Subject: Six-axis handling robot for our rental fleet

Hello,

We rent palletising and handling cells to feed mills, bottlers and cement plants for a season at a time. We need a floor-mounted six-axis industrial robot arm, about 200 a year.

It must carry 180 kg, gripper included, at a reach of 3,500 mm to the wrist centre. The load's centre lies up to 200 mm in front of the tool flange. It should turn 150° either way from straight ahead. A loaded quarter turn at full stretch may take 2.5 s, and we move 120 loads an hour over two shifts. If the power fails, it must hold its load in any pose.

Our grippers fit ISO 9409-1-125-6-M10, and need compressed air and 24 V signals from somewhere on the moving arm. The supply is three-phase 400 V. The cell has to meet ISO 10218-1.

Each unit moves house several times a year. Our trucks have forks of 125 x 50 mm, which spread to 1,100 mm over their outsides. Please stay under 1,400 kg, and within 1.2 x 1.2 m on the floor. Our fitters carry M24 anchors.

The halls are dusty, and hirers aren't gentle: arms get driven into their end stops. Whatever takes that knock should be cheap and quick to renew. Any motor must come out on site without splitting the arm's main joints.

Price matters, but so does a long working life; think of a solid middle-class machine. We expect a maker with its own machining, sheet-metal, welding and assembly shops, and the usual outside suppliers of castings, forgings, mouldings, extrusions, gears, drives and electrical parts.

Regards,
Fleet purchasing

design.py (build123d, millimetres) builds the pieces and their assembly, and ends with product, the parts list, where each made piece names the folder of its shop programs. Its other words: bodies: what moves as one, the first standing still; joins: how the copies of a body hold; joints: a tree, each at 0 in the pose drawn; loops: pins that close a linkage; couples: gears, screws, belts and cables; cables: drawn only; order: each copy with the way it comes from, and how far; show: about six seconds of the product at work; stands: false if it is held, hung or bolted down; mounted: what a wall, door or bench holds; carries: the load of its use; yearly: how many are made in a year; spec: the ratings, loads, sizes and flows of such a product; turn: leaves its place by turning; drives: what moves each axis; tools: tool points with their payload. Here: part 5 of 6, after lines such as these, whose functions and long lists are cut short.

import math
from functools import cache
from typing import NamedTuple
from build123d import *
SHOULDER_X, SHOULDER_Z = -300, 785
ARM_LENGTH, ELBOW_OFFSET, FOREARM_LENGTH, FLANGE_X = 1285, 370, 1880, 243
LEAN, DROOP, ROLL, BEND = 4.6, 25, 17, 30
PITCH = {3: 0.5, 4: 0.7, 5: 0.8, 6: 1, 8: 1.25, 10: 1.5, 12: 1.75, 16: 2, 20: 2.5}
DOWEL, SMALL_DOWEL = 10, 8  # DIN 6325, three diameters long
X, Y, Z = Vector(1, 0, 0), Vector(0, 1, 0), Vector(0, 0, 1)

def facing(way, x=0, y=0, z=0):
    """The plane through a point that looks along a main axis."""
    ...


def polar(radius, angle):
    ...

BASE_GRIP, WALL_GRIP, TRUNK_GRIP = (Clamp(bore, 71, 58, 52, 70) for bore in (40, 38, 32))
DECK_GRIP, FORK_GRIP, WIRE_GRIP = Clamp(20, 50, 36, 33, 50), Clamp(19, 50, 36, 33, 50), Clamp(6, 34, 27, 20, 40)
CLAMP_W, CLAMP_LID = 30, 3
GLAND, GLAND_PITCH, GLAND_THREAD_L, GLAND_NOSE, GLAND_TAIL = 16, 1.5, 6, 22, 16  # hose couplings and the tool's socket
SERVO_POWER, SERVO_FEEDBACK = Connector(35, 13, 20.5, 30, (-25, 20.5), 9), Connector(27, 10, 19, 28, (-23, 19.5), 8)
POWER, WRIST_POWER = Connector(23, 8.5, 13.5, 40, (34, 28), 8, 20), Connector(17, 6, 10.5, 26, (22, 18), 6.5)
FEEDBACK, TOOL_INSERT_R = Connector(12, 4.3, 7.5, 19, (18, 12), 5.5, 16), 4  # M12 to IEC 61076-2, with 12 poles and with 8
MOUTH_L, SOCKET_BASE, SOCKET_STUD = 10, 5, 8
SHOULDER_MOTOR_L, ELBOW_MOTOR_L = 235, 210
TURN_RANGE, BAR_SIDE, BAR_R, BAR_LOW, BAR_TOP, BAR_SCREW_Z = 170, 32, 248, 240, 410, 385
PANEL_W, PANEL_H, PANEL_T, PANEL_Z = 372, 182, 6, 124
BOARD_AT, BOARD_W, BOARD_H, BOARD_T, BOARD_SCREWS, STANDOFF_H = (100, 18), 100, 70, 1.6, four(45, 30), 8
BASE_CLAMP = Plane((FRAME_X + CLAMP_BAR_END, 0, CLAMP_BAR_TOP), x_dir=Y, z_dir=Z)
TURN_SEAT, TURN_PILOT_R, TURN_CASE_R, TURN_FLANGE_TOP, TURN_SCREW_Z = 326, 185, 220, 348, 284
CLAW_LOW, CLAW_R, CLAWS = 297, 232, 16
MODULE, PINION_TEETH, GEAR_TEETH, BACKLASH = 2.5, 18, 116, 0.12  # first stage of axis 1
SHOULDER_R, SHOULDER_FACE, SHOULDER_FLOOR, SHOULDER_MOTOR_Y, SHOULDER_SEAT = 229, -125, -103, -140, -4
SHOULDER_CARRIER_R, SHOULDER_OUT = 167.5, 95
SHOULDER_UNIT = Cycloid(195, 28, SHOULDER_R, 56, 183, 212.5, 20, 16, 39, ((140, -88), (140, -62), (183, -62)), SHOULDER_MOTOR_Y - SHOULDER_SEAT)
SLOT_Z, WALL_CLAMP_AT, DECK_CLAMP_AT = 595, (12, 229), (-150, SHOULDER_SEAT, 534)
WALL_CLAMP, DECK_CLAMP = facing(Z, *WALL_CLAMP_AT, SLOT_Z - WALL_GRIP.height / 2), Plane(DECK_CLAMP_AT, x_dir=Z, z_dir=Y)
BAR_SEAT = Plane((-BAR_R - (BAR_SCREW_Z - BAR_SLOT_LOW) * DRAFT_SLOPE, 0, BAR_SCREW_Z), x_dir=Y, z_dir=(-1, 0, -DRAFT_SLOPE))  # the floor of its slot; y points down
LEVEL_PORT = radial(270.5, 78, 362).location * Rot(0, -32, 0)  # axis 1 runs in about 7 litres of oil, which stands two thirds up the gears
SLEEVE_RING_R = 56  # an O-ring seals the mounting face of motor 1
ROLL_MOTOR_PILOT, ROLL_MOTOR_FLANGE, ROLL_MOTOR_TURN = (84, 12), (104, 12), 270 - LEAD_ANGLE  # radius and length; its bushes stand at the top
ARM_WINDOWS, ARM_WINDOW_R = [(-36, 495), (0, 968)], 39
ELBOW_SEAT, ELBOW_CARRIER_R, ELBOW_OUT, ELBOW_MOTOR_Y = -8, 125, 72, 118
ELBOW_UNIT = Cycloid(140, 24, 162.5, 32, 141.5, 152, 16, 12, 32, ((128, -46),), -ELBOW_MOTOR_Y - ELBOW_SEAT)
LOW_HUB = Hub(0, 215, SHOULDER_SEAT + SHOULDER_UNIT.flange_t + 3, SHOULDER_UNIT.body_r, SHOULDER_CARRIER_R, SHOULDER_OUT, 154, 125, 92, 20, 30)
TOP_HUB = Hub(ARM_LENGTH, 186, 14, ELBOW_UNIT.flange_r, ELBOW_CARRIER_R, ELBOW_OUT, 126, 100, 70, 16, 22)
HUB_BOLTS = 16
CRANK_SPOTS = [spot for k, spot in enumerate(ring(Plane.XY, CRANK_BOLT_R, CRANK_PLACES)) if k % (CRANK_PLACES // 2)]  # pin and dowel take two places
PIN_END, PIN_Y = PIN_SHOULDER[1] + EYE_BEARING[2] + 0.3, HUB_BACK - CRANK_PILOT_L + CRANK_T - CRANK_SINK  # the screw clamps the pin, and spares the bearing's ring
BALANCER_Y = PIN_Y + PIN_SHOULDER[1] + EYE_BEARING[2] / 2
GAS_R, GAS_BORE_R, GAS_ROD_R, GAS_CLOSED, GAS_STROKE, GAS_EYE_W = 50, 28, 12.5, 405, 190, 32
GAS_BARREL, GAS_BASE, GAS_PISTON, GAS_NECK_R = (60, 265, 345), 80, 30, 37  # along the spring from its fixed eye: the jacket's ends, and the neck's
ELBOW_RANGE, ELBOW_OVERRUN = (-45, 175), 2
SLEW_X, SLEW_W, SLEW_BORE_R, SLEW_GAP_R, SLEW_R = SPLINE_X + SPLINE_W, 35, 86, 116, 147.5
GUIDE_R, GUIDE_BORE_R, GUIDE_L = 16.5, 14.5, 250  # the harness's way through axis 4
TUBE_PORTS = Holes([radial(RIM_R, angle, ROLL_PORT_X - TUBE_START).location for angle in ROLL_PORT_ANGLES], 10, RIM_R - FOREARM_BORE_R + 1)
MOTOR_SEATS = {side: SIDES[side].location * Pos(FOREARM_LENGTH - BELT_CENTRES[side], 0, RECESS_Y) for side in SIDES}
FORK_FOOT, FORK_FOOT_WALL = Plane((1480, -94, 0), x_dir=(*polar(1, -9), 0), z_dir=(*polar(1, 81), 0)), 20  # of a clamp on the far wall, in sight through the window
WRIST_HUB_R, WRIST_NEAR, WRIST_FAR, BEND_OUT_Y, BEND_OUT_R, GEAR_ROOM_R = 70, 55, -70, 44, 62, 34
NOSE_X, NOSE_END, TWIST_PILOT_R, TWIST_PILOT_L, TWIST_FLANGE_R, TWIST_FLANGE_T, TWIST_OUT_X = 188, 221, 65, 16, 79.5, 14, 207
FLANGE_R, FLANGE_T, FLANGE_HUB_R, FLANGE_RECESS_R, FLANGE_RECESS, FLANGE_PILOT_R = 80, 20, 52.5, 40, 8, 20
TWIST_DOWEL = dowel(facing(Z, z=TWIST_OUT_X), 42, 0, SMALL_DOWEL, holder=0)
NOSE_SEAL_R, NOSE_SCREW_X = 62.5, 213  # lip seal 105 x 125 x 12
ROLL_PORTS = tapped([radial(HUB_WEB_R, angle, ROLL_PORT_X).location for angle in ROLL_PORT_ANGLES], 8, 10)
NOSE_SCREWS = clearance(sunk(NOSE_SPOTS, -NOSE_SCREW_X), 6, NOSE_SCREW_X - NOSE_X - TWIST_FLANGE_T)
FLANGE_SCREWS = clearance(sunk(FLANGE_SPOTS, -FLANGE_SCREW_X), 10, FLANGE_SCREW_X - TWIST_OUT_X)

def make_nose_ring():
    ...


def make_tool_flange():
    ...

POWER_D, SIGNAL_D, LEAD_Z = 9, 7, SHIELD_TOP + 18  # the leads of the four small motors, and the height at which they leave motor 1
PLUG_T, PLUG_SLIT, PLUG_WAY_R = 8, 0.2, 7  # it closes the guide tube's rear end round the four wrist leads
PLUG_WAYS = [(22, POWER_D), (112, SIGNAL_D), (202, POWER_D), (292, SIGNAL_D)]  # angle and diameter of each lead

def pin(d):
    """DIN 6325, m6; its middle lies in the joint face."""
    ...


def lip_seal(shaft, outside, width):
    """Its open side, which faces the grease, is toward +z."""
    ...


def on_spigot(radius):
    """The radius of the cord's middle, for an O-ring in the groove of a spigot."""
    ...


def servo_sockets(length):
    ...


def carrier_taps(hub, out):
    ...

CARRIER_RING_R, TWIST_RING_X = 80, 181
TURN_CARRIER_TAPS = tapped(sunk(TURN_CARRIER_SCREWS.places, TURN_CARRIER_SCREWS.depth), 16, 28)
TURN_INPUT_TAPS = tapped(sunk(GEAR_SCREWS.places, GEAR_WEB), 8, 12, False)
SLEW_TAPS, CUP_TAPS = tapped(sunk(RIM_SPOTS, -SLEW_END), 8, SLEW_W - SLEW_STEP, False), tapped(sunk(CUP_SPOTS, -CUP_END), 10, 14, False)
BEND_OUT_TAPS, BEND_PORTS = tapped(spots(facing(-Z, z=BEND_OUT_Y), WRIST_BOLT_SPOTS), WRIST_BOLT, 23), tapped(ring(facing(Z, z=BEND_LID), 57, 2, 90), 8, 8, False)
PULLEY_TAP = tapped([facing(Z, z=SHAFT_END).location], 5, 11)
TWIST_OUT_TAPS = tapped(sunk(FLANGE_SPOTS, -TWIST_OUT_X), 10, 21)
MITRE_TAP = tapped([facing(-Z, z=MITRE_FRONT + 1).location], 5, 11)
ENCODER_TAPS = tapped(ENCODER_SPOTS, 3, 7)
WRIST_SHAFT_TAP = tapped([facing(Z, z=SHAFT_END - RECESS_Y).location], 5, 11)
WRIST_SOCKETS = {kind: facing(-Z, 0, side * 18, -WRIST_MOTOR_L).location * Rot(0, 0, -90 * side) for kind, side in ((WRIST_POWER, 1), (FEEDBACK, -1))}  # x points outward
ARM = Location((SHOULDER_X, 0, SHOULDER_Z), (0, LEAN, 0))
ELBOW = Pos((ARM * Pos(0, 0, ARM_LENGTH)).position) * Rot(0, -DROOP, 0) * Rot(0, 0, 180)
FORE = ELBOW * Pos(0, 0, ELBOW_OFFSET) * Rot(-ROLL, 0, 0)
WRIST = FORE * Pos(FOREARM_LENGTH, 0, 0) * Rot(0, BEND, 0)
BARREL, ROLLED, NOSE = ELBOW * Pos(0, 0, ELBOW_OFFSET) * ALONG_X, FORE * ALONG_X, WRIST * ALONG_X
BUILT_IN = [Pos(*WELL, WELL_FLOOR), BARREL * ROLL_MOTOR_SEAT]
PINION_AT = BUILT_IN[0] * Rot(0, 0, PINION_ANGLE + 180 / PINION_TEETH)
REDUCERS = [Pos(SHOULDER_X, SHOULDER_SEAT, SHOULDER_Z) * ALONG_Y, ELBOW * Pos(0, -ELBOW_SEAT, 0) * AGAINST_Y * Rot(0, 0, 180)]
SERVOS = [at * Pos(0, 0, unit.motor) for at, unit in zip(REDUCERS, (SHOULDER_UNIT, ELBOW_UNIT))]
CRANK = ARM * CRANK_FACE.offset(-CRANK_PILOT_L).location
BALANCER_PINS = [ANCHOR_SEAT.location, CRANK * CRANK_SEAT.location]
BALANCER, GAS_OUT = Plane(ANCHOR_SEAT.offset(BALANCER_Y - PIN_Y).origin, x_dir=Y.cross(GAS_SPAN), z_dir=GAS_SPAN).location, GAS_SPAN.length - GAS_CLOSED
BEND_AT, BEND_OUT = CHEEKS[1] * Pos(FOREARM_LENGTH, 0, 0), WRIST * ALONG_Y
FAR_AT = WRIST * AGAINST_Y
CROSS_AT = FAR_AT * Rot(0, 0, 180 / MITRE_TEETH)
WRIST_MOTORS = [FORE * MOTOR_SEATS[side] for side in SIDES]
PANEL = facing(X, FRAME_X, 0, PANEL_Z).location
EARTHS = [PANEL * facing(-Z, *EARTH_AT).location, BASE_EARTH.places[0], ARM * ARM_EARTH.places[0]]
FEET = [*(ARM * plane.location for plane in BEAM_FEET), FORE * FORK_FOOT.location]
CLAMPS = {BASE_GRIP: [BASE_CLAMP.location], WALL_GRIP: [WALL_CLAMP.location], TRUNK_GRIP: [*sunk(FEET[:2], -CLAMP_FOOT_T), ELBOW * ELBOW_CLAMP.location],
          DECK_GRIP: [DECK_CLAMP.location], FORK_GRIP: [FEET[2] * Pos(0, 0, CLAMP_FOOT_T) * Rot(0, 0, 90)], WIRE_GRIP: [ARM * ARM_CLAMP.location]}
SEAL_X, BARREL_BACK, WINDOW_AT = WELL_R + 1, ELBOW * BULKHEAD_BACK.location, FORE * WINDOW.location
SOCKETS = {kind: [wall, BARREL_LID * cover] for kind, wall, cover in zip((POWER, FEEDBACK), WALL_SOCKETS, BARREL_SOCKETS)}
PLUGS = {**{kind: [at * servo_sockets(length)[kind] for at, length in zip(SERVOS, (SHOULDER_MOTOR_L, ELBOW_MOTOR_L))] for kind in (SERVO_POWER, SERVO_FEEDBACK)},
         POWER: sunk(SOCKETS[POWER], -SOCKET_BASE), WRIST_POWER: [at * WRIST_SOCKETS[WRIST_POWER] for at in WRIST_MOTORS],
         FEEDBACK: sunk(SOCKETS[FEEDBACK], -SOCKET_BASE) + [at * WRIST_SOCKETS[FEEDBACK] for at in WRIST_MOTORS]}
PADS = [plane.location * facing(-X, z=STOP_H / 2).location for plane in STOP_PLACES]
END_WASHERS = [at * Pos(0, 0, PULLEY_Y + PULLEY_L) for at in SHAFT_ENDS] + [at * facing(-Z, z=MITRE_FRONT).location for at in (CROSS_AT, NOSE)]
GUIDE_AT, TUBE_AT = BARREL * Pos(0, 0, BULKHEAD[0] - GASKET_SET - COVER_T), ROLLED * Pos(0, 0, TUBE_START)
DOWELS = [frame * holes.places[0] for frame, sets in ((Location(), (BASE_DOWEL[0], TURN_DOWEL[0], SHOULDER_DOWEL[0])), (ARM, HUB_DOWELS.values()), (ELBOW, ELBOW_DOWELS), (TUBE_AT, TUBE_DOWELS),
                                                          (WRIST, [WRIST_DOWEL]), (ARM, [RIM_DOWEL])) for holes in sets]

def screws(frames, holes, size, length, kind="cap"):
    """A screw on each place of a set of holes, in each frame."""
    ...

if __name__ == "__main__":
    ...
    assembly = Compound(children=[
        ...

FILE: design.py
        NOSE * make_nose_ring(),  # Nose ring-1
        *screws(NOSE, NOSE_SCREWS, 6, 45),  # Nose screw
        NOSE * facing(-Z, z=NOSE_END).location * lip_seal(FLANGE_HUB_R, NOSE_SEAL_R, 12),  # Flange seal-1
        NOSE * TWIST_DOWEL[0].places[0] * pin(SMALL_DOWEL),  # Flange dowel-1
        NOSE * make_tool_flange(),  # Tool flange-1
        *screws(NOSE, FLANGE_SCREWS, 10, 35),  # Flange screw
    ])


# ================================================================ the product
WHITE, YELLOW, STEEL, DARK = "#e9eeee paint", "#e8a317 plastic", "steel", "blackened steel"


def n(name, first=1, last=None):
    """Names of copies: n("Pin", 3) is Pin-3, n("Pin", 1, 4) the first four."""
    return [f"{name}-{k}" for k in range(first, (last or first) + 1)]


def point(frame, x=0, y=0, z=0):
    return [round(v, 3) for v in (frame * Pos(x, y, z)).position]


def way(frame, axis=Z):
    return [round(v, 6) for v in (frame * Pos(axis)).position - frame.position]


def made(name, material, finish):
    return {name: {"folder": name.lower().replace(" ", "_"), "material": material, "finish": finish}}


def bought(title, finish, material="steel", **pieces):
    """The pieces of one bought part or unit, each with its grams and its tapped holes."""
    return {name.replace("_", " "): {"bought": title, "finish": finish, "material": material, "grams": grams,
                                     **({"threads": [thread(False, h.d, PITCH[h.d], at, 0, -h.depth) for h in taps for at in h.places]} if taps else {})}
            for name, (grams, *taps) in pieces.items()}


def thread(male, d, pitch, at, start, end):
    return {"male": male, "d": d, "pitch": pitch, "from": point(at, z=start), "to": point(at, z=end)}


SCREWS = {"Pocket screw": "M16x35", "Stop block screw": "M12x50", "Panel screw": "M6x16", "Connector screw": "M4x10", "Board screw": "M3x6", "Battery cover screw": "M4x10", "Earth screw": "M6x8", "Bonding screw": "M6x12",
          "Clamp bar screw": "M6x20", "Arm foot screw": "M6x20", "Fork foot screw": "M6x30", "Roll shield screw": "M6x25", "Roll motor screw": "M6x25", "Bearing cap screw": "M4x12", "Wall clamp screw": "M6x70",
          "Base clamp screw": "M6x70", "Harness clamp screw": "M6x70", "Deck clamp screw": "M6x50", "Fork clamp screw": "M6x50", "Wire clamp screw": "M6x40", "Barrel cover screw": "M6x16",
          "Turn carrier screw": "M16x50", "Turn case screw": "M12x60", "Stop bar screw": "M12x55", "Gear screw": "M8x20", "Jacking bolt": "M12x50", "Pinion screw": "M8x20", "Shield screw": "M5x25", "Brake screw": "M4x30",
          "Encoder screw": "M3x8", "Tie screw": "M6x100", "Shoulder case screw": "M16x65", "Shoulder carrier screw": "M20x60", "Hub cover screw": "M6x16", "Elbow case screw": "M12x50", "Elbow carrier screw": "M16x45",
          "Motor screw": "M12x35", "Adapter screw": "M10x35", "Roll case screw": "M10x65", "Flexspline screw": "M10x30", "Guide screw": "M4x8", "Tube screw": "M8x65", "Forearm screw": "M8x65", "Window screw": "M4x12",
          "Cover screw": "M5x25", "Plate bolt": "M10x30", "Wrist motor screw": "M6x16", "Motor plate screw": "M6x20", "End screw": "M5x12", "Bend case screw": "M8x35", "Wrist bolt": "M12x180", "Nose screw": "M6x45",
          "Flange screw": "M10x35", "Shoulder cover screw": "M12x50", "Balancer screw": "M20x90"}  # class 12.9, all but the earth's with thread locker
PAINTED = ("Pocket screw", "Stop block screw", "Turn case screw", "Jacking bolt", "Tube screw", "Forearm screw", "Hub cover screw", "Plate bolt", "Barrel cover screw", "Stop bar screw", "Arm foot screw", "Fork foot screw",
           "Shoulder cover screw")
pieces = {
    **{k: v for name in ("Base", "Turret", "Lower arm", "Elbow housing") for k, v in made(name, "ductile iron", WHITE).items()},
    **{k: v for name in ("Forearm tube", "Front forearm", "Side cover", "Far cover", "Wrist body") for k, v in made(name, "aluminium A356", WHITE).items()},
    **{k: v for name in ("Pocket hood", "Deck plate", "Elbow cover", "Barrel cover", "Connector plate", "Stop block") for k, v in made(name, "mild steel S235", WHITE).items()},
    **{k: v for name in ("Turn shaft", "Roll shaft", "Cross shaft", "Cable tube", "Roll adapter") for k, v in made(name, "steel C45", STEEL).items()},
    **{k: v for name in ("Centre gear", "Pinion") for k, v in made(name, "case-hardening steel 16MnCr5", STEEL).items()},
    **{k: v for name in ("Motor sleeve", "Roll sleeve", "End shield", "Clamp bar", "Clamp foot") for k, v in made(name, "aluminium 6061-T6", "aluminium").items()},
    **made("Pocket plate", "structural steel S355", WHITE), **made("Trunnion", "steel C45", DARK), **made("Lead seal", "rubber NBR", "white rubber"), **made("Window gasket", "foam", "black rubber"),
    **made("Nose ring", "aluminium 6061-T6", WHITE), **made("Tool flange", "steel C45", DARK), **made("Motor plate", "mild steel S235", DARK), **made("Guide tube", "acetal (POM)", "white plastic"),
    **{k: v for name in ("Side gasket", "Far gasket", "Deck gasket", "Stop pad") for k, v in made(name, "rubber NBR", "white rubber").items()},
    **{k: v for name in ("Barrel gasket", "Battery gasket") for k, v in made(name, "rubber NBR", "black rubber").items()},
    **made("Window cover", "ABS", "black plastic"), **made("Battery board", "FR4", "green plastic"), **made("Battery cover", "PA12", "black plastic"),
    **made("Guide plug", "rubber NBR", "black rubber"),
    **made("Roll hub", "aluminium 7075-T6", "aluminium"), **made("Stop bar", "alloy steel 42CrMo4", WHITE), **made("Bearing cap", "mild steel S235", DARK),
    **made("Shoulder cover", "structural steel S355", WHITE), **made("Balancer pin", "alloy steel 42CrMo4", DARK),
    **{name: {"bought": "ISO4762 " + size, "finish": WHITE if name in PAINTED else "zinc steel" if name in ("Cover screw", "Nose screw") else DARK} for name, size in SCREWS.items()},
    **bought("dowel pin DIN 6325 10 m6 x 30", STEEL, Dowel=[18]), **bought("dowel pin DIN 6325 8 m6 x 24", STEEL, Flange_dowel=[9]),
    "Deck screw": {"bought": "ISO10642 M10x30", "finish": WHITE},
    "Stator screw": {"bought": "ISO4026 M6x16", "finish": DARK},
    **{name + " plug": {"bought": "ISO4026 M8x6", "finish": DARK} for name in ("Cover", "Fork", "Roll grease", "Bend grease", "Wrist grease")},  # all plugs go in with thread sealant
    **{name + " plug": {"bought": "ISO4026 M10x10", "finish": WHITE if name == "Elbow grease" else DARK} for name in ("Turn grease", "Shoulder grease", "Elbow grease", "Hub")},
    **bought("hollow cycloidal reducer 320C, 35.6:1, 3136 N m, tilting moment 20580 N m, 39200 for a moment", STEEL, Turn_case=[40000], Turn_carrier=[36000, TURN_CARRIER_TAPS], Turn_input=[3500, TURN_INPUT_TAPS]),
    **bought("cycloidal reducer 900N, 317:1, 9000 N m at 15 rpm, 12500 at 5 rpm", WHITE, Shoulder_case=[62000], Shoulder_carrier=[92000, carrier_taps(LOW_HUB, SHOULDER_OUT - SHOULDER_SEAT)], Shoulder_input=[3000]),
    **bought("cycloidal reducer 500N, 236:1, 4900 N m at 15 rpm, 6800 at 5 rpm", STEEL, Elbow_case=[21000], Elbow_carrier=[34000, carrier_taps(TOP_HUB, ELBOW_OUT - ELBOW_SEAT)], Elbow_input=[2500]),
    **bought("strain wave reducer, component set size 65, 120:1, 1230 N m", STEEL, Roll_circular_spline=[3000], Roll_flexspline=[1300, CUP_TAPS], Roll_wave_generator=[2400]),
    **bought("sealed crossed roller slewing bearing 172 x 295 x 35, 151 kN dynamic, 252 kN static, static tilting moment 29 kN m", STEEL, Slewing_inner_ring=[4900], Slewing_outer_ring=[6100, SLEW_TAPS]),
    **bought("sealed cycloidal reducer 100N, 141:1, 1000 N m, tilting moment 4000 N m", STEEL, Bend_case=[5700, BEND_PORTS], Bend_carrier=[7600, BEND_OUT_TAPS], Bend_input=[600, PULLEY_TAP]),
    **bought("cycloidal reducer 42N, 81:1, 412 N m, tilting moment 1660 N m", STEEL, Twist_case=[3300], Twist_carrier=[3700, TWIST_OUT_TAPS], Twist_input=[500, MITRE_TAP]),
    **bought("AC servo motor 180 frame 400 V 7.5 kW 48 N m, 24 V brake 72 N m, absolute encoder, PTC thermal protector", "#17181a paint", Shoulder_motor=[25000], Shoulder_rotor=[8500]),
    **bought("AC servo motor 180 frame 400 V 5.5 kW 35 N m, 24 V brake 43 N m, absolute encoder, PTC thermal protector", "#17181a paint", Elbow_motor=[20500], Elbow_rotor=[6500]),
    **bought("AC servo motor 80 frame 400 V 1.2 kW 4 N m, 24 V brake 4 N m, absolute encoder, PTC thermal protector", "#17181a paint", Wrist_motor=[3200], Wrist_rotor=[1000, WRIST_SHAFT_TAP]),
    **bought("frameless servo motor 150 x 42, 400 V 3 kW 15 N m, with PTC thermal protector", "copper", Stator=[3900], Magnet_rotor=[1400]),
    **bought("spring-applied brake 125 x 20, 24 V 22 W 25 N m", DARK, Brake=[1200, ENCODER_TAPS], Brake_disc=[250]),
    **bought("multi-turn absolute ring encoder 23 bit, 5 V", "green plastic", "FR4", Encoder=[45], Encoder_ring=[70]),
    **bought("sealed ball bearing 6910, 50 x 72 x 12", STEEL, Rotor_bearing_inner_ring=[65], Rotor_bearing_outer_ring=[65]),
    **bought("sealed ball bearing 61824, 120 x 150 x 16", STEEL, Support_bearing_inner_ring=[260], Support_bearing_outer_ring=[260]),
    **bought("sealed ball bearing 6004, 20 x 42 x 12", STEEL, Cross_bearing_inner_ring=[34], Cross_bearing_outer_ring=[35]),
    **bought("nitrogen gas spring, pulling, robot balancer, bore 56, rod 25, stroke 190, 35500 N at 180 bar, 55000 N drawn out", WHITE, Balancer_cylinder=[9500], Balancer_rod=[2300]),
    **bought("sealed spherical roller bearing 22208, 40 x 80 x 28, 98 kN dynamic, 90 kN static", STEEL, Balancer_bearing_inner_ring=[300], Balancer_bearing_outer_ring=[270]),
    **bought("hardened washer DIN 6340 21 x 50 x 6", DARK, Balancer_washer=[75]),
    **bought("lip seal 90 x 110 x 12", "black rubber", "rubber NBR", Tube_seal=[45]), **bought("lip seal 50 x 65 x 8", "black rubber", "rubber NBR", Rotor_seal=[14]),
    **bought("lip seal 55 x 72 x 8", "black rubber", "rubber NBR", Input_seal=[17]), **bought("lip seal 105 x 125 x 12", "black rubber", "rubber NBR", Flange_seal=[52]),
    **bought("lip seal 48 x 62 x 8", "black rubber", "rubber NBR", Roll_seal=[13]), **bought("lip seal 20 x 35 x 7", "black rubber", "rubber NBR", Cross_seal=[7]),
    **{name + " O-ring": {"bought": f"ORING {2 * middle - 3:.1f}x3"} for name, middle in (
        ("Turn", on_spigot(TURN_PILOT_R)), ("Shoulder", on_spigot(SHOULDER_UNIT.pilot_r)), ("Elbow", on_spigot(ELBOW_UNIT.pilot_r)), ("Trunnion", on_spigot(GEAR_ROOM_R)), ("Twist", on_spigot(TWIST_PILOT_R)),
        ("Carrier", CARRIER_RING_R), ("Sleeve", SLEEVE_RING_R), ("Roll", on_spigot(ROLL_MOTOR_PILOT[0])))},
    "Wave washer": {"bought": "wave spring washer for a 72 bearing, 6 waves, strip 0.5, free height 2, 150 N", "finish": DARK, "material": "spring steel", "grams": 2.4, "flexible": True},
    **bought("timing pulley HTD 24-5M-15, bore 19", "aluminium", "aluminium", Motor_pulley=[45]), **bought("timing pulley HTD 48-5M-15, bore 16", "aluminium", "aluminium", Wrist_pulley=[230]),
    **bought("timing pulley HTD 60-5M-15, bore 16", "aluminium", "aluminium", Bend_pulley=[360]),
    **bought("toothed belt HTD 790-5M-15", "black rubber", "rubber CR", Bend_belt=[45]), **bought("toothed belt HTD 580-5M-15", "black rubber", "rubber CR", Twist_belt=[33]),
    **bought("hardened mitre gear, module 2.5, 20 teeth, bore 16", DARK, Mitre_gear=[270]),
    **bought("parallel key DIN 6885 A 6x6x18", STEEL, Pinion_key=[5]), **bought("parallel key DIN 6885 A 8x5x20", STEEL, Roll_key=[6]), **bought("parallel key DIN 6885 A 5x5x14", STEEL, Cross_key=[3]),
    **bought("shaft end washer 9 x 36 x 3", STEEL, Pinion_washer=[22]), **bought("shaft end washer 5.5 x 24 x 2", STEEL, End_washer=[7]), **bought("hardened washer DIN 7349 8.4 x 21 x 4", WHITE, Rim_washer=[9]),
    "Circlip": {"bought": "circlip DIN 472 42", "finish": DARK, "material": "spring steel", "grams": 5, "flexible": True},
    "Roll circlip": {"bought": "circlip DIN 471 48", "finish": DARK, "material": "spring steel", "grams": 8, "flexible": True},
    "Rotor circlip": {"bought": "circlip DIN 471 50", "finish": DARK, "material": "spring steel", "grams": 10, "flexible": True},
    **bought("angled circular power plug, shell 22, keyed, 3 poles, earth and 2 for the brake, 630 V 46 A, with gland", YELLOW, "PA6", Motor_plug=[90]),
    **bought("angled circular signal plug, shell 18, keyed, 10 poles, 50 V 5 A, with gland", YELLOW, "PA6", Encoder_plug=[70]),
    **bought("angled M23 power plug, keyed, 3 poles, earth and 2 for the brake, 630 V 30 A", "nickel", "brass", Power_plug=[120]),
    **bought("M23 panel socket, keyed, 3 poles, earth and 2 for the brake, 630 V 30 A", "nickel", "brass", Power_socket=[55]),
    **bought("angled M17 power plug, keyed, 3 poles, earth and 2 for the brake, 630 V 14 A", "nickel", "brass", Wrist_plug=[50]),
    **bought("angled M12 signal plug, keyed, 12 poles, 30 V 1.5 A", "black plastic", "PA6", Feedback_plug=[15]), **bought("M12 panel socket, keyed, 12 poles, 30 V 1.5 A", "nickel", "brass", Feedback_socket=[20]),
    **bought("heavy-duty connector 24B, bulkhead, code 1, power inserts 690 V 40 A", "grey paint", "aluminium", Power_connector=[330]),
    **bought("heavy-duty connector 24B, bulkhead, code 2, signal inserts 50 V 5 A", "grey paint", "aluminium", Signal_connector=[330]),
    **bought("M12 bulkhead socket, keyed, 8 poles, 30 V 2 A", "nickel", "brass", Tool_socket=[35]),
    **bought("rubber hole plug 10 x 6", "black rubber", "rubber EPDM", Port_cap=[1]),
    **bought("cable grommet 72 x 4", "black rubber", "rubber EPDM", Grommet=[20]), **bought("lead bush 6 x 8 x 12, 180 C", "red rubber", "silicone rubber", Lead_bush=[0.5]),
    **bought("self-closing bulkhead coupling M16 x 1.5 for an 8 mm hose", "nickel", "brass", Hose_coupling=[45]), **bought("cable grommet 10 x 6", "black rubber", "rubber EPDM", Panel_grommet=[1]),
    **bought("clamp DIN 3015-1 size 5, 40, with cover plate", "black plastic", "PP", Base_clamp=[120]), **bought("clamp DIN 3015-1 size 5, 32, with cover plate", "black plastic", "PP", Harness_clamp=[130]),
    **bought("clamp DIN 3015-1 size 3, 20, with cover plate", "black plastic", "PP", Deck_clamp=[65]), **bought("clamp DIN 3015-1 size 3, 19, with cover plate", "black plastic", "PP", Fork_clamp=[65]),
    **bought("clamp DIN 3015-1 size 5, 38, with cover plate", "black plastic", "PP", Wall_clamp=[120]), **bought("clamp DIN 3015-1 size 1, 6, with cover plate", "black plastic", "PP", Wire_clamp=[40]),
    **bought("earth ring lug 10 mm2, M6", "copper", "copper", Earth_lug=[3]), **bought("serrated lock washer DIN 6798 A 6.4", "zinc steel", Earth_lock_washer=[0.3]),
    "Standoff": {"bought": "hexagon spacer M3 x 8, male and female", "finish": "brass", "material": "brass", "grams": 2,
                 "threads": [thread(True, 3, PITCH[3], Pos(), 0, -PANEL_T), thread(False, 3, PITCH[3], Pos(), STANDOFF_H, STANDOFF_H - 6)]},
}
for name, finish in {"Turn case": WHITE, "Bend case": WHITE, "Shoulder carrier": STEEL, "Shoulder input": STEEL, "Shoulder rotor": STEEL, "Elbow rotor": STEEL, "Wrist rotor": STEEL, "Magnet rotor": STEEL, "Balancer rod": STEEL}.items():
    pieces[name]["finish"] = finish
pieces["Encoder ring"] |= {"finish": "aluminium", "material": "aluminium"}
GLAND_THREAD = thread(True, GLAND, GLAND_PITCH, Pos(), 0, -GLAND_THREAD_L)
for name, threads in {
        "Hose coupling": [GLAND_THREAD], "Tool socket": [GLAND_THREAD],
        **{name + " motor": [thread(True, kind.thread, 1, at, 0, MOUTH_L) for kind, at in places.items()]
           for name, places in (("Shoulder", servo_sockets(SHOULDER_MOTOR_L)), ("Elbow", servo_sockets(ELBOW_MOTOR_L)), ("Wrist", WRIST_SOCKETS))},
        **{name + " socket": [thread(True, kind.stud, GLAND_PITCH, Pos(), 0, -SOCKET_STUD), thread(True, kind.thread, 1, Pos(), SOCKET_BASE, SOCKET_BASE + MOUTH_L)]
           for name, kind in (("Power", POWER), ("Feedback", FEEDBACK))},
        **{name + " plug": [thread(False, kind.thread, 1, Pos(), 0, MOUTH_L + 0.5)]
           for name, kind in (("Motor", SERVO_POWER), ("Encoder", SERVO_FEEDBACK), ("Power", POWER), ("Wrist", WRIST_POWER), ("Feedback", FEEDBACK))}}.items():
    pieces[name]["threads"] = threads
SLEEVES, ROTOR_SHAFTS = {1: "Motor sleeve-1", 2: "Roll sleeve-1"}, {1: "Turn shaft-1", 2: "Roll shaft-1"}


def stator_side(k):
    """What stands still in built-in motor k, and its sockets and plugs."""
    return [SLEEVES[k], *(f"{name}-{k}" for name in ("End shield", "Bearing cap", "Stator", "Rotor seal", "Wave washer", "Brake", "Encoder", "Stator screw", "Power socket", "Feedback socket", "Power plug", "Feedback plug")),
            *(copy for name in ("Rotor bearing outer ring", "Lead bush") for copy in n(name, 2 * k - 1, 2 * k)),
            *(copy for name in ("Brake screw", "Bearing cap screw") for copy in n(name, 4 * k - 3, 4 * k)), *n("Encoder screw", 3 * k - 2, 3 * k)]


def rotor_side(k):
    return [f"Magnet rotor-{k}", f"Rotor circlip-{k}", f"Brake disc-{k}", f"Encoder ring-{k}", *n("Rotor bearing inner ring", 2 * k - 1, 2 * k)]


def earth(k):
    return [f"Earth lock washer-{k}", f"Earth lug-{k}", f"Bonding screw-{k - 1}" if k > 1 else "Earth screw-1"]


def clamp_copies(name, k):
    return [f"{name} clamp-{k}", *n(f"{name} clamp screw", 2 * k - 1, 2 * k)]


def pivot(k):
    return [f"Balancer {name}-{k}" for name in ("pin", "bearing inner ring", "washer", "screw")]


def shaft_end(k):
    return [f"End washer-{k}", f"End screw-{k}"]


bodies = {
    "base": ["Base-1"],
    "turret": ["Turret-1", *n("Dowel", 2, 3), "Turn case-1", "Turn O-ring-1", *n("Turn case screw", 1, CLAWS), "Stop bar-1", "Stop bar screw-1", "Tube seal-1", "Deck gasket-1", "Deck plate-1", *n("Deck screw", 1, 2),
               *n("Jacking bolt", 1, 2), *stator_side(1), "Sleeve O-ring-1", *n("Shield screw", 1, 2), *n("Tie screw", 1, 6),
               "Shoulder case-1", "Shoulder O-ring-1", *n("Shoulder case screw", 1, SHOULDER_UNIT.bolts), "Shoulder motor-1", "Input seal-1", *n("Motor screw", 1, 4),
               "Motor plug-1", "Encoder plug-1", *n("Shoulder grease plug", 1, 2), *n("Turn grease plug", 1, 2), "Lead seal-1", *clamp_copies("Wall", 1), *clamp_copies("Deck", 1), *pivot(1)],
    "centre gear": ["Centre gear-1", "Turn input-1", *n("Gear screw", 1, 8)],
    "turn rotor": ["Turn shaft-1", "Pinion-1", "Pinion key-1", "Pinion washer-1", "Pinion screw-1", *rotor_side(1)],
    "shoulder rotor": ["Shoulder rotor-1", "Shoulder input-1"],
    "lower arm": ["Lower arm-1", *n("Dowel", 4, 5), "Shoulder carrier-1", "Elbow carrier-1", *n("Shoulder carrier screw", 1, HUB_BOLTS), *n("Elbow carrier screw", 1, HUB_BOLTS), *n("Hub plug", 1, 4), "Shoulder cover-1", "Elbow cover-1",
                  *n("Hub cover screw", 1, 6), *n("Grommet", 1, 2), *earth(3), *clamp_copies("Wire", 1), *clamp_copies("Harness", 1), *clamp_copies("Harness", 2), *n("Clamp foot", 1, 2), *n("Arm foot screw", 1, 4),
                  "Dowel-11", *n("Shoulder cover screw", 1, len(CRANK_SPOTS)), *pivot(2)],
    "balancer cylinder": ["Balancer cylinder-1", "Balancer bearing outer ring-1"],
    "balancer rod": ["Balancer rod-1", "Balancer bearing outer ring-2"],
    "elbow housing": ["Elbow housing-1", *n("Dowel", 6, 7), "Elbow case-1", "Elbow O-ring-1", *n("Elbow case screw", 1, ELBOW_UNIT.bolts), "Elbow motor-1", "Input seal-2", *n("Motor screw", 5, 8), "Motor plug-2", "Encoder plug-2",
                      *n("Elbow grease plug", 1, 4), "Plate bolt-1", *stator_side(2), "Roll O-ring-1", *n("Roll shield screw", 1, 6), *n("Roll motor screw", 1, 8),
                      "Roll adapter-1", *n("Adapter screw", 1, 12), "Roll circular spline-1", "Slewing inner ring-1", *n("Roll case screw", 1, 16),
                      "Guide tube-1", *n("Guide screw", 1, 3), "Guide plug-1", "Barrel gasket-1", "Barrel cover-1", *n("Barrel cover screw", 1, 6), *clamp_copies("Harness", 3), "Hose coupling-4", "Tool socket-1"],
    "elbow rotor": ["Elbow rotor-1", "Elbow input-1"],
    "roll rotor": ["Roll shaft-1", "Roll key-1", "Roll circlip-1", "Roll wave generator-1", *rotor_side(2)],
    "forearm": ["Forearm tube-1", *n("Dowel", 8, 9), "Front forearm-1", "Roll flexspline-1", "Slewing outer ring-1", "Roll hub-1", *n("Flexspline screw", 1, 12), "Roll seal-1", *n("Roll grease plug", 1, 2), *n("Port cap", 1, 2),
                *n("Rim washer", 1, 24), *n("Tube screw", 1, 12), *n("Forearm screw", 1, 12), "Window cover-1", *n("Window screw", 1, 4), "Side gasket-1", "Far gasket-1", "Side cover-1", "Far cover-1", *n("Cover screw", 1, 18), *n("Cover plug", 1, 2),
                *n("Wrist motor", 1, 2), *n("Wrist plug", 1, 2), *n("Feedback plug", 3, 4), *n("Motor plate", 1, 2), *n("Wrist motor screw", 1, 8), *n("Motor plate screw", 1, 8), "Bend belt-1", "Twist belt-1",
                "Bend case-1", *n("Bend case screw", 1, 16), *n("Bend grease plug", 1, 2), "Support bearing outer ring-1", "Window gasket-1", *n("Fork plug", 1, 16),
                *clamp_copies("Fork", 1), "Clamp foot-3", *n("Fork foot screw", 1, 2)],
    "bend rotor": ["Wrist rotor-1", "Motor pulley-1", *shaft_end(1)],
    "bend input": ["Bend input-1", "Bend pulley-1", *shaft_end(2)],
    "twist rotor": ["Wrist rotor-2", "Motor pulley-2", *shaft_end(3)],
    "wrist": ["Wrist body-1", "Bend carrier-1", "Dowel-10", "Trunnion-1", *n("Wrist bolt", 1, 6), "Support bearing inner ring-1", *n("Cross bearing outer ring", 1, 2), "Circlip-1", "Twist case-1", "Nose ring-1",
              *n("Nose screw", 1, 16), "Flange seal-1", "Cross seal-1", "Trunnion O-ring-1", "Twist O-ring-1", *n("Wrist grease plug", 1, 2)],
    "cross shaft": ["Cross shaft-1", "Wrist pulley-1", "Mitre gear-1", *n("Cross key", 1, 2), *n("Cross bearing inner ring", 1, 2), *shaft_end(4), *shaft_end(5)],
    "twist input": ["Twist input-1", "Mitre gear-2", *shaft_end(6)],
    "flange": ["Tool flange-1", "Flange dowel-1", "Twist carrier-1", *n("Flange screw", 1, 8)],
}
PINNED = ("Turn carrier", "Turn case", "Shoulder case", "Shoulder carrier", "Elbow carrier", "Elbow case", "Roll adapter", "Roll hub", "Forearm tube", "Bend carrier", "Shoulder cover", "Twist carrier")
joins = [
    *[[f"Pocket hood-{k}", f"Pocket plate-{k}", "weld"] for k in range(1, 5)],  # MAG fillet welds, leg 4
    *[[f"Stop pad-{k}", f"Stop block-{k}", "glue"] for k in (1, 2)], ["Lead seal-1", "Turret-1", "glue"],
    ["Cable tube-1", "Base-1", "press"], ["Tube seal-1", "Turret-1", "press"], ["Input seal-1", "Turret-1", "press"], ["Input seal-2", "Elbow housing-1", "press"], ["Flange seal-1", "Nose ring-1", "press"],
    ["Guide plug-1", "Guide tube-1", "press"], *[[cap, "Forearm tube-1", "press"] for cap in n("Port cap", 1, 2)],
    ["Roll seal-1", "Roll hub-1", "press"], ["Cross seal-1", "Trunnion-1", "press"],
    *[join for k, shaft in ROTOR_SHAFTS.items() for join in (
        [f"Stator-{k}", SLEEVES[k], "press"], [f"Magnet rotor-{k}", shaft, "glue"], [f"Rotor seal-{k}", SLEEVES[k], "press"], [f"Brake disc-{k}", shaft, "press"], [f"Encoder ring-{k}", shaft, "glue"],
        *([ring_, shaft, "press"] for ring_ in n("Rotor bearing inner ring", 2 * k - 1, 2 * k)), *([bush, f"End shield-{k}", "press"] for bush in n("Lead bush", 2 * k - 1, 2 * k)))],
    *[[ring_, "Cross shaft-1", "press"] for ring_ in n("Cross bearing inner ring", 1, 2)],
    *[[pin_, f"{name}-1", "press"] for pin_, name in zip(n("Dowel", 1, 11) + n("Flange dowel"), PINNED)],  # driven in, and then shut in by the piece that they clock
    ["Support bearing inner ring-1", "Trunnion-1", "press"],
    *[join for k, eye in enumerate(("Balancer cylinder-1", "Balancer rod-1"), 1) for join in ([f"Balancer bearing outer ring-{k}", eye, "press"], [f"Balancer bearing inner ring-{k}", f"Balancer pin-{k}", "press"])],
]


def hinge(name, on, moves, frame, z=0, span=None):
    return {"name": name, "type": "hinge", "on": on, "moves": moves, "at": point(frame, z=z), "axis": way(frame), **({"range": span} if span else {})}


joints = [
    hinge("turn", "base", "turret", Location(), 275, [-TURN_RANGE, TURN_RANGE]),
    hinge("shoulder", "turret", "lower arm", REDUCERS[0], 25, [-140 - LEAN, 70 - LEAN]),  # on a pedestal; on the floor the controller ends it 115 forward of upright
    hinge("elbow", "lower arm", "elbow housing", REDUCERS[1], 20, list(ELBOW_RANGE)),
    hinge("roll", "elbow housing", "forearm", BARREL, SLEW_X + SLEW_W / 2, [-180 + ROLL, 180 + ROLL]),
    hinge("bend", "forearm", "wrist", BEND_AT, 75, [-120 - BEND, 120 - BEND]),
    hinge("twist", "wrist", "flange", NOSE, 192, [-360, 360]),
    hinge("centre gear", "turret", "centre gear", Location(), 305), hinge("turn rotor", "turret", "turn rotor", BUILT_IN[0], 40),
    hinge("shoulder rotor", "turret", "shoulder rotor", SERVOS[0]), hinge("elbow rotor", "elbow housing", "elbow rotor", SERVOS[1]),
    hinge("roll rotor", "elbow housing", "roll rotor", BARREL, 240),
    hinge("bend rotor", "forearm", "bend rotor", WRIST_MOTORS[0]), hinge("bend input", "forearm", "bend input", BEND_AT, 125),
    hinge("twist input", "wrist", "twist input", NOSE, 100), hinge("cross shaft", "wrist", "cross shaft", FAR_AT, 90), hinge("twist rotor", "forearm", "twist rotor", WRIST_MOTORS[1]),
    hinge("balancer swing", "turret", "balancer cylinder", BALANCER_PINS[0], BALANCER_Y - PIN_Y),
    {"name": "balancer stroke", "type": "slide", "on": "balancer cylinder", "moves": "balancer rod", "at": point(BALANCER, z=GAS_BARREL[1] - GAS_PISTON), "axis": way(BALANCER),
     "range": [round(-GAS_OUT, 2), round(GAS_STROKE - GAS_OUT, 2)]},
]
loops = [{"between": ["balancer rod", "lower arm"], "at": point(BALANCER_PINS[1], z=BALANCER_Y - PIN_Y), "axis": way(CRANK)}]
couples = [
    {"follows": "centre gear", "drive": "turn", "ratio": -35.6, "between": ["Turn input-1", "Turn case-1"], "unit": True},
    {"follows": "turn rotor", "drive": "centre gear", "ratio": -GEAR_TEETH / PINION_TEETH, "between": ["Pinion-1", "Centre gear-1"]},
    {"follows": "shoulder rotor", "drive": "shoulder", "ratio": 317, "between": ["Shoulder input-1", "Shoulder carrier-1"], "unit": True},
    {"follows": "elbow rotor", "drive": "elbow", "ratio": -236, "between": ["Elbow input-1", "Elbow case-1"], "unit": True},
    {"follows": "roll rotor", "drive": "roll", "ratio": -120, "between": ["Roll wave generator-1", "Roll flexspline-1"], "unit": True},
    {"follows": "bend input", "drive": "bend", "ratio": 141, "between": ["Bend input-1", "Bend carrier-1"], "unit": True},
    {"follows": "bend rotor", "drive": "bend input", "between": ["Motor pulley-1", "Bend pulley-1"], "belt": "Bend belt-1"},
    {"follows": "twist input", "drive": "twist", "ratio": 81, "between": ["Twist input-1", "Twist carrier-1"], "unit": True},
    {"follows": "cross shaft", "drive": "twist input", "ratio": -1, "between": ["Mitre gear-1", "Mitre gear-2"]},
    {"follows": "twist rotor", "drive": "cross shaft", "between": ["Motor pulley-2", "Wrist pulley-1"], "belt": "Twist belt-1"},
]
# Each rating is the lower of motor x ratio x efficiency and the reducer's own. Rated torque holds up to the motor's rated speed (1,500 rpm on axes 2 and 3); top speed is for lighter poses.
# The balancer carries most of the arm's own weight on axis 2; the brake (22,800 N m) holds arm and load even with the gas lost.
# With 180 kg at full stretch, its centre 250 off the flange, axis 3 carries 5,900 N m against a brake of 10,100, axis 5 900 against 1,410, and the slewing ring 4,800.
# That load tilts the bearing of reducer 6 with 560 N m at rest and 1,420 at the peak of axis 5, of the 1,660 that it bears.
# The controller plans axis 2 to 17,500 N m, which tilts reducer 1 with 20,200 of its 20,580; an emergency stop gives 25,500 of the 39,200 that it bears for a moment.
# Brake 1 gives 5,700 N m, and stops the stretched arm in 35 degrees.
drives = [
    {"joint": "turn", "by": ["Stator-1", "Magnet rotor-1"], "rated": 2750, "peak": 7840, "speed": 75, "brake": True},
    {"joint": "shoulder", "by": ["Shoulder motor-1", "Shoulder rotor-1"], "rated": 12500, "peak": 22500, "speed": 57, "brake": True},
    {"joint": "elbow", "by": ["Elbow motor-1", "Elbow rotor-1"], "rated": 6300, "peak": 12250, "speed": 76, "brake": True},
    {"joint": "roll", "by": ["Stator-2", "Magnet rotor-2"], "rated": 1230, "peak": 2950, "speed": 130, "brake": True},
    {"joint": "bend", "by": ["Wrist motor-1", "Wrist rotor-1"], "rated": 1000, "peak": 2200, "speed": 85, "brake": True},
    {"joint": "twist", "by": ["Wrist motor-2", "Wrist rotor-2"], "rated": 412, "peak": 1029, "speed": 150, "brake": True, "with": "bend"},
]


def put(names, frame=None, axis=Z, travel=60):
    return {"put": [names] if isinstance(names, str) else names, **({"from": way(frame, axis), "travel": travel} if frame is not None else {})}


def group(name, steps, frame, axis, travel):
    return [{"group": name, "steps": steps}, put("@" + name, frame, axis, travel)]


def pinned(k, axis=-Z):
    return put(f"Dowel-{k}", DOWELS[k - 1], axis, 20)


def opened(name):
    return {"put": [name], "in_place": "opened"}

def earthed(k):
    return [put(name, EARTHS[k - 1], Z, 15) for name in earth(k)]


def clamped(name, k, at, travel=15):
    clamp, *its_screws = clamp_copies(name, k)
    return [put(clamp, at, Z, travel), put(its_screws, at, Z, travel + 75)]


def rings(name, k):
    return [f"{name} bearing inner ring-{k}", f"{name} bearing outer ring-{k}"]


def closed_end(k):
    return [put(f"End washer-{k}", END_WASHERS[k - 1], Z, 10), put(f"End screw-{k}", END_WASHERS[k - 1], Z, 20)]


def footed(name, k, foot, *path):
    """A clamp is closed round the leads on its foot, outside, and is drawn in with them."""
    at, title = FEET[foot - 1], f"clamp on foot {foot}"
    return [{"group": title, "steps": [put(f"Clamp foot-{foot}"), *clamped(name, k, at)]}, {"put": ["@" + title], "path": list(path)}]


def rim_screws(name, first):
    """They come in from the side, above and below the forearm, and then along it."""
    return [{"put": n(piece, start + low, start + high), "path": [way(ROLLED, Z * lift), way(ROLLED, Y * side * 260)]}
            for piece, start, lift in (("Rim washer", first, 10), (name, 0, 75)) for low, high, side in ((1, 7, 1), (8, 12, -1))]


def built_in(k, shield_screws):
    """The sleeve is warmed to take the stator. The rotor goes in on its shield, as the leads are threaded through the bushes."""
    at = BUILT_IN[k - 1]
    shield = [put(f"End shield-{k}"), put(n("Lead bush", 2 * k - 1, 2 * k), at, Z, 20), put(rings("Rotor", 2 * k), at, -Z, 20), put(f"Bearing cap-{k}", at, -Z, 10), put(n("Bearing cap screw", 4 * k - 3, 4 * k), at, -Z, 20)]
    rotor = [put(ROTOR_SHAFTS[k]), put(f"Magnet rotor-{k}", at, Z, 110), put(rings("Rotor", 2 * k - 1), at, -Z, 130), *group(f"shield {k}", shield, at, Z, 60), opened(f"Rotor circlip-{k}")]
    return [put(SLEEVES[k]), put(f"Stator-{k}", at, Z, 70), put(f"Stator screw-{k}", at, Y, 20), put(f"Wave washer-{k}", at, Z, 85), *group(f"rotor {k}", rotor, at, Z, 200), put(shield_screws, at, Z, 60),
            put(f"Rotor seal-{k}", at, -Z, 120), put([f"Brake-{k}", f"Brake disc-{k}"], at, Z, 35), put(n("Brake screw", 4 * k - 3, 4 * k), at, Z, 45),
            put([f"Encoder-{k}", f"Encoder ring-{k}"], at, Z, 15), put(n("Encoder screw", 3 * k - 2, 3 * k), at, Z, 20)]


def socket_pair(name, k, travel=20):
    return put([f"Power {name}-{k}", f"Feedback {name}-{k}"], SOCKETS[POWER][k - 1], Z, travel)


def cycloid_steps(name, k, count):
    at = REDUCERS[k - 1]
    unit = [put([f"{name} case-1", f"{name} carrier-1", f"{name} input-1"]), opened(f"{name} O-ring-1"), pinned(3 * k)]
    return [*group(f"{name.lower()} reducer", unit, at, Z, 300), put(n(f"{name} case screw", 1, count), at, Z, 90), put(f"Input seal-{k}", at, -Z, 60),
            put([f"{name} motor-1", f"{name} rotor-1"], at, -Z, 120), put(n("Motor screw", 4 * k - 3, 4 * k), at, -Z, 50)]


def wrist_drive(k, pulley_name, belt_name, cover, cover_screws):
    """The motor is plugged in outside the forearm, on the loops of its leads."""
    at = WRIST_MOTORS[k - 1]
    motor = [put([f"Wrist motor-{k}", f"Wrist rotor-{k}"]), put(f"Motor plate-{k}", at, Z, 40), put(n("Wrist motor screw", 4 * k - 3, 4 * k), at, -Z, 25), put(f"Motor pulley-{k}", at, Z, 25), *closed_end(2 * k - 1),
             put([f"Wrist plug-{k}", f"Feedback plug-{k + 2}"], at, -Z, 15)]
    return [*group(f"wrist motor {k}", motor, at, Z, 200), put(pulley_name, at, Z, 25), *closed_end(2 * k), {"put": [belt_name], "in_place": "wound"}, put(n("Motor plate screw", 4 * k - 3, 4 * k), at, Z, 30),
            put(f"{cover} gasket-1", at, Z, 50), put(f"{cover} cover-1", at, Z, 50), put(cover_screws, at, Z, 60), put(f"Cover plug-{k}", at, Z, 15)]


UP = Location()
turn_unit = [put(["Turn case-1", "Turn carrier-1", "Turn input-1"]), pinned(1), pinned(2), opened("Turn O-ring-1"), put("Carrier O-ring-1", UP, -Z, 10), put("Centre gear-1", UP, Z, 20), put(n("Gear screw", 1, 8), UP, Z, 35)]
turret_steps = [put("Turret-1"), put("Tube seal-1", UP, -Z, 160), put("Turn grease plug-1", UP, Z, 15), put("Turn grease plug-2", LEVEL_PORT, Z, 40), *group("turn reducer", turn_unit, UP, -Z, 90),
                put(n("Turn case screw", 1, CLAWS), UP, -Z, 150), socket_pair("socket", 1)]
turn_motor = [*built_in(1, n("Shield screw", 1, 2)), put("Sleeve O-ring-1", UP, -Z, 50), put("Pinion key-1", PINION_AT, X, 15), put("Pinion-1", UP, -Z, 30), put("Pinion washer-1", UP, -Z, 10), put("Pinion screw-1", UP, -Z, 25)]
roll_motor = [*built_in(2, n("Roll shield screw", 1, 6)), opened("Roll O-ring-1"), put("Roll key-1", BUILT_IN[1], X, 15), put("Roll wave generator-1", BARREL, Z, 100), opened("Roll circlip-1")]
roll_hub = [put("Roll hub-1"), put("Roll seal-1", ROLLED, -Z, 35), *(put(f"Roll grease plug-{k + 1}", ROLLED * place, Z, 12) for k, place in enumerate(ROLL_PORTS.places)),
            put("Roll flexspline-1", ROLLED, -Z, 25), put(n("Flexspline screw", 1, 12), ROLLED, Z, 35)]
barrel_cover = [put("Barrel cover-1"), socket_pair("socket", 2), put("Barrel gasket-1", BARREL, Z, 15)]
# The flexspline goes into its circular spline round. The wave generator comes last, from behind, turned by hand on the released brake until the teeth mesh.
elbow_steps = [put("Elbow housing-1"), put(n("Elbow grease plug", 1, 4), ELBOW, Y, 60), *cycloid_steps("Elbow", 2, ELBOW_UNIT.bolts), pinned(5),
               *group("roll adapter", [put("Roll adapter-1"), pinned(7)], BARREL, Z, 110), put(n("Adapter screw", 1, 12), BARREL, Z, 105), put("Roll circular spline-1", BARREL, Z, 100),
               put(["Slewing inner ring-1", "Slewing outer ring-1"], BARREL, Z, 70), put(n("Roll case screw", 1, 16), BARREL, Z, 115), *group("roll hub", roll_hub, BARREL, Z, 100), pinned(8),
               put("Forearm tube-1", BARREL, Z, 45), pinned(9, Z), *rim_screws("Tube screw", 0),
               *(put(f"Port cap-{k + 1}", TUBE_AT * place, Z, 10) for k, place in enumerate(TUBE_PORTS.places)),
               *group("roll motor", roll_motor, BARREL, -Z, 520), put(n("Roll motor screw", 1, 8), BARREL, -Z, 160), *group("barrel cover", barrel_cover, BARREL, -Z, 280), put(n("Barrel cover screw", 1, 6), BARREL, -Z, 30),
               put("Plate bolt-1", BARREL, -Z, 40), put("Guide tube-1", BARREL, -Z, GUIDE_L + 20), put(n("Guide screw", 1, 3), BARREL, -Z, 20), put(["Hose coupling-4", "Tool socket-1"], BARREL, Z, 30)]
twist_unit = [put(["Twist case-1", "Twist carrier-1", "Twist input-1"]), opened("Twist O-ring-1"), put("Mitre gear-2", NOSE, -Z, 35), *closed_end(6)]
hand = [put("Wrist body-1"), put("Wrist grease plug-1", WRIST, -X, 10), put("Wrist grease plug-2", WRIST, -Y, 10), *group("twist reducer", twist_unit, NOSE, Z, 185), put("Nose ring-1", NOSE, Z, 30), put(n("Nose screw", 1, 16), NOSE, Z, 55), put("Flange seal-1", NOSE, Z, 20),
        put("Flange dowel-1", NOSE, Z, 20), put("Tool flange-1", NOSE, Z, 20), put(n("Flange screw", 1, 8), NOSE, Z, 45)]
cross = [put("Cross shaft-1"), put(rings("Cross", 1), FAR_AT, -Z, 55), put(rings("Cross", 2), FAR_AT, Z, 50)]
trunnion = [put("Trunnion-1"), put(rings("Support", 1), FAR_AT, -Z, 70), opened("Trunnion O-ring-1"), *group("cross shaft", cross, FAR_AT, Z, 115), put("Circlip-1", FAR_AT, Z, 40), put("Cross seal-1", FAR_AT, -Z, 45),
            put(n("Cross key", 1, 2), CROSS_AT, X, 10), put("Mitre gear-1", FAR_AT, -Z, 35), *closed_end(5)]
bend_unit = [put(["Bend case-1", "Bend carrier-1", "Bend input-1"]), pinned(10), put(n("Bend grease plug", 1, 2), BEND_AT, Z, 10)]
forearm_steps = [put("Front forearm-1"), put(n("Fork plug", 1, 4), FORE, Y, 30), put(n("Fork plug", 5, 8), FORE, -Y, 30), put(n("Fork plug", 9, 16), FORE, X, 15),
                 *group("hand", hand, NOSE, Z, 260), *group("bend reducer", bend_unit, BEND_AT, Z, 110),
                 *group("trunnion", trunnion, FAR_AT, Z, 125), put(n("Wrist bolt", 1, 6), FAR_AT, Z, 200), put(n("Bend case screw", 1, 16), BEND_AT, Z, 45)]  # last, once both bearings are in line
panel_steps = [put("Connector plate-1"), put(["Power connector-1", "Signal connector-1"], PANEL, Z, 30), put(n("Connector screw", 1, 8), PANEL, Z, 40), put(n("Hose coupling", 1, 2), PANEL, Z, 30), opened("Panel grommet-1"), *earthed(1),
               put(n("Standoff", 1, 4), PANEL, Z, 15), put("Battery board-1", PANEL, Z, 15), put(n("Board screw", 1, 4), PANEL, Z, 15),
               put("Battery gasket-1", PANEL, Z, 40), put("Battery cover-1", PANEL, Z, 40), put(n("Battery cover screw", 1, 4), PANEL, Z, 45),
               put("Clamp bar-1", PANEL, -Z, 40), put(n("Clamp bar screw", 1, 2), PANEL, Z, 45), *clamped("Base", 1, UP)]
# The gas spring is fitted empty, with its rod free, and is charged in place; it is emptied before it comes off.
balancer_steps = [put(["Balancer cylinder-1", "Balancer rod-1"]), *(put(rings("Balancer", k), UP, Y, 40) for k in (1, 2)), put(n("Balancer pin", 1, 2), UP, -Y, 45)]
order = [
    put("Base-1"), put("Cable tube-1", UP, -Z, 480), put("Hose coupling-3", UP, -Z, 30), *group("turret", turret_steps, UP, Z, 280), put(n("Turn carrier screw", 1, 12), UP, -Z, 70), *earthed(2),
    put("Stop bar-1", BAR_SEAT.location, Z, 60), put("Stop bar screw-1", BAR_SEAT.location, Z, 65),
    *group("turn motor", turn_motor, UP, Z, 185), put(n("Tie screw", 1, 6), UP, Z, 135), put("Lead seal-1", UP, Z, 40),
    put("Deck gasket-1", UP, Z, 30), put("Deck plate-1", UP, Z, 30), put(n("Deck screw", 1, 2), UP, Z, 40), put(n("Jacking bolt", 1, 2), UP, Z, 25),
    *cycloid_steps("Shoulder", 1, SHOULDER_UNIT.bolts), put(n("Shoulder grease plug", 1, 2), UP, -Y, 15),
    pinned(4), put("Lower arm-1", UP, Y, 340), put(n("Shoulder carrier screw", 1, HUB_BOLTS), UP, Y, 240), *group("elbow", elbow_steps, UP, -Y, 220), put(n("Elbow carrier screw", 1, HUB_BOLTS), UP, Y, 250),
    put(n("Hub plug", 1, 4), UP, Y, 210), *group("forearm", forearm_steps, BARREL, Z, 30), *rim_screws("Forearm screw", 12),
    # The harness is made up on its plate and drawn in from the base, with its contacts crimped on. Each clamp is closed only when its leads lie in it; the plugs' shells go on last.
    *group("panel", panel_steps, PANEL, Z, 330), put(n("Panel screw", 1, 6), PANEL, Z, 130),
    *[step for k in (2, 1) for step in footed("Harness", k, k, way(ARM, -Y * 30), way(ARM, -Z * ARM_WINDOWS[k - 1][1]), way(ARM, Y * 140))], put(n("Arm foot screw", 1, 4), ARM, Y, 30),
    *earthed(3), *clamped("Wire", 1, CLAMPS[WIRE_GRIP][0]),
    *footed("Fork", 1, 3, way(FORE, Y * 60), way(FORE, X * (MOTOR_SEATS[1].position.X - FORK_FOOT.origin.X - 2)), way(FORE, Y * 200)), put(n("Fork foot screw", 1, 2), FEET[2], -Z, 40),
    put("Guide plug-1", GUIDE_AT, -Z, 15),
    *clamped("Harness", 3, CLAMPS[TRUNK_GRIP][2]), *clamped("Wall", 1, UP), *clamped("Deck", 1, DECK_CLAMP.location),
    *[step for k in (1, 2) for step in (socket_pair("plug", k), put([f"Motor plug-{k}", f"Encoder plug-{k}"], SERVOS[k - 1], Y, 30))],
    *wrist_drive(1, "Bend pulley-1", "Bend belt-1", "Side", n("Cover screw", 1, 10)), *wrist_drive(2, "Wrist pulley-1", "Twist belt-1", "Far", n("Cover screw", 11, 18)),
    put("Window gasket-1", WINDOW_AT, Z, 20), put("Window cover-1", WINDOW_AT, Z, 20), put(n("Window screw", 1, 4), WINDOW_AT, Z, 20),
    *group("shoulder cover", [put("Shoulder cover-1"), pinned(11)], UP, Y, 25), put(n("Shoulder cover screw", 1, len(CRANK_SPOTS)), UP, Y, 60),
    put("Elbow cover-1", UP, Y, 20), put(n("Hub cover screw", 1, 6), UP, Y, 25), opened("Grommet-1"), opened("Grommet-2"),
    *group("balancer", balancer_steps, UP, Y, 40), put(n("Balancer washer", 1, 2), UP, Y, 15), put(n("Balancer screw", 1, 2), UP, Y, 100),
    put(n("Stop block", 1, 2), UP, Z, 15), put(n("Stop block screw", 1, 4), UP, Z, 65), put("Stop pad-1", PADS[0], Z, 15), put("Stop pad-2", PADS[1], Z, 15),
    *[step for k in range(1, 5) for step in (*group(f"pocket {k}", [put(f"Pocket plate-{k}"), put(f"Pocket hood-{k}", UP, Z, 20)], UP, Z, 30), put(n("Pocket screw", 2 * k - 1, 2 * k), UP, Z, 45))],
]


def station(body, frame, at, heading):
    return body, Vector(point(frame, *at)), Vector(way(frame, Vector(heading).normalized()))


def stations(body, frame, *rows):
    return [station(body, frame, *row) for row in rows]


def gripped(body, frame, clamp, way):
    """Both faces of a harness clamp."""
    return stations(body, frame, *(((0, side * way * CLAMP_W / 2, clamp.height / 2), Y * way) for side in (-1, 1)))


# The harness: up the cable tube, through the far wall's slot, in and out of the lower arm, and down the forearm.
# It crosses axes 1 to 4 on their centre lines, so that they only twist it, and it is clamped on both sides of each.
IN_BASE = [*gripped("base", BASE_CLAMP.location, BASE_GRIP, 1), *stations("base", UP, ((75, 0, 98), -X), ((0, 0, 170), Z), ((0, 0, 200), Z)), *stations("turret", UP, ((0, 0, 456), Z))]
TO_WALL = [*stations("turret", UP, ((0, 0, 510), Z), ((WALL_CLAMP_AT[0], 85, SLOT_Z), Y)), *gripped("turret", WALL_CLAMP.location, WALL_GRIP, 1)]
TO_ARM = stations("turret", UP, ((-6, 305, 569), (-0.45, 0.7, -0.55)), ((-52, 372, 549), (-0.6, 0.8, 0.1)), ((-125, 434, 620), (-0.65, 0.15, 0.75)), ((-232, 438, 727), (-0.75, 0, 0.65)),  # under the balancer, and up outside it
                  ((SHOULDER_X, BALANCER_Y, SHOULDER_Z), -Y), ((SHOULDER_X, 290, SHOULDER_Z), -Y))
TO_ELBOW = [*stations("lower arm", ARM, ((0, 175, 150), Z)), *(place for at in CLAMPS[TRUNK_GRIP][:2] for place in gripped("lower arm", at, TRUNK_GRIP, 1)), *stations("lower arm", ARM, ((0, 175, ARM_LENGTH - 130), Z)),
            *stations("elbow housing", ELBOW, ((0, -290, 0), -Y), ((0, -315, 0), -Y), ((5, -410, 95), Z), ((25, -405, 280), (0.1, 0.1, 1)), ((41, -300, 385), Y)), *gripped("elbow housing", CLAMPS[TRUNK_GRIP][2], TRUNK_GRIP, 1)]
TO_WRIST = [*stations("forearm", FORE, ((402, 0, 0), X), ((700, 0, -40), X), ((1250, -40, 0), (1, -0.15, 0))),
            *gripped("forearm", CLAMPS[FORK_GRIP][0], FORK_GRIP, -1)]
SECTIONS = [(IN_BASE, (-2.6, -2.7)), (TO_WALL, (-2.8, -2.2)), (TO_ARM, (0, 0)), (TO_ELBOW, (0, 0)), (TO_WRIST, (1.7, 6.7))]  # each with the middle of the lanes that run in it


def lead(d, start, lane, count, *branch, finish=None, hole=None):
    """A cable from the connector plate: its lane in so many sections of the trunk, then its own way."""
    through, across, before = [station("base", PANEL, start, -Z)], (Y, Z), -X
    for section, middle in SECTIONS[:count]:
        if section is TO_WRIST:  # each wrist lead has its own hole in the guide tube's plug
            through += stations("elbow housing", GUIDE_AT, *(((*polar(PLUG_WAY_R, PLUG_WAYS[hole][0]), z), Z) for z in (-25, 12)))
        for body, at, heading in section:
            across, before = [axis - (before + heading) * (axis.dot(heading) / (1 + before.dot(heading))) for axis in across], heading
            through.append((body, at + across[0] * (lane[0] - middle[0]) + across[1] * (lane[1] - middle[1]), heading))
    return cable(d, through + [place for part in branch for place in part], finish)


def cable(d, through, finish=None):
    """Power leads are grey, feedback leads pale green."""
    return {"d": d, "finish": finish or ("#c3d6c6 rubber" if d == SIGNAL_D else "light grey rubber"), "through": [[body, [round(v, 1) for v in at], [round(v, 3) for v in heading]] for body, at, heading in through]}


def into(body, kind, k):
    x, z = kind.outlet
    return stations(body, PLUGS[kind][k], ((x, 0, z), -X * x))


def tail(body, kind, k, beside=0):
    return stations(body, SOCKETS[kind][k], ((0, beside, -SOCKET_STUD), Z))
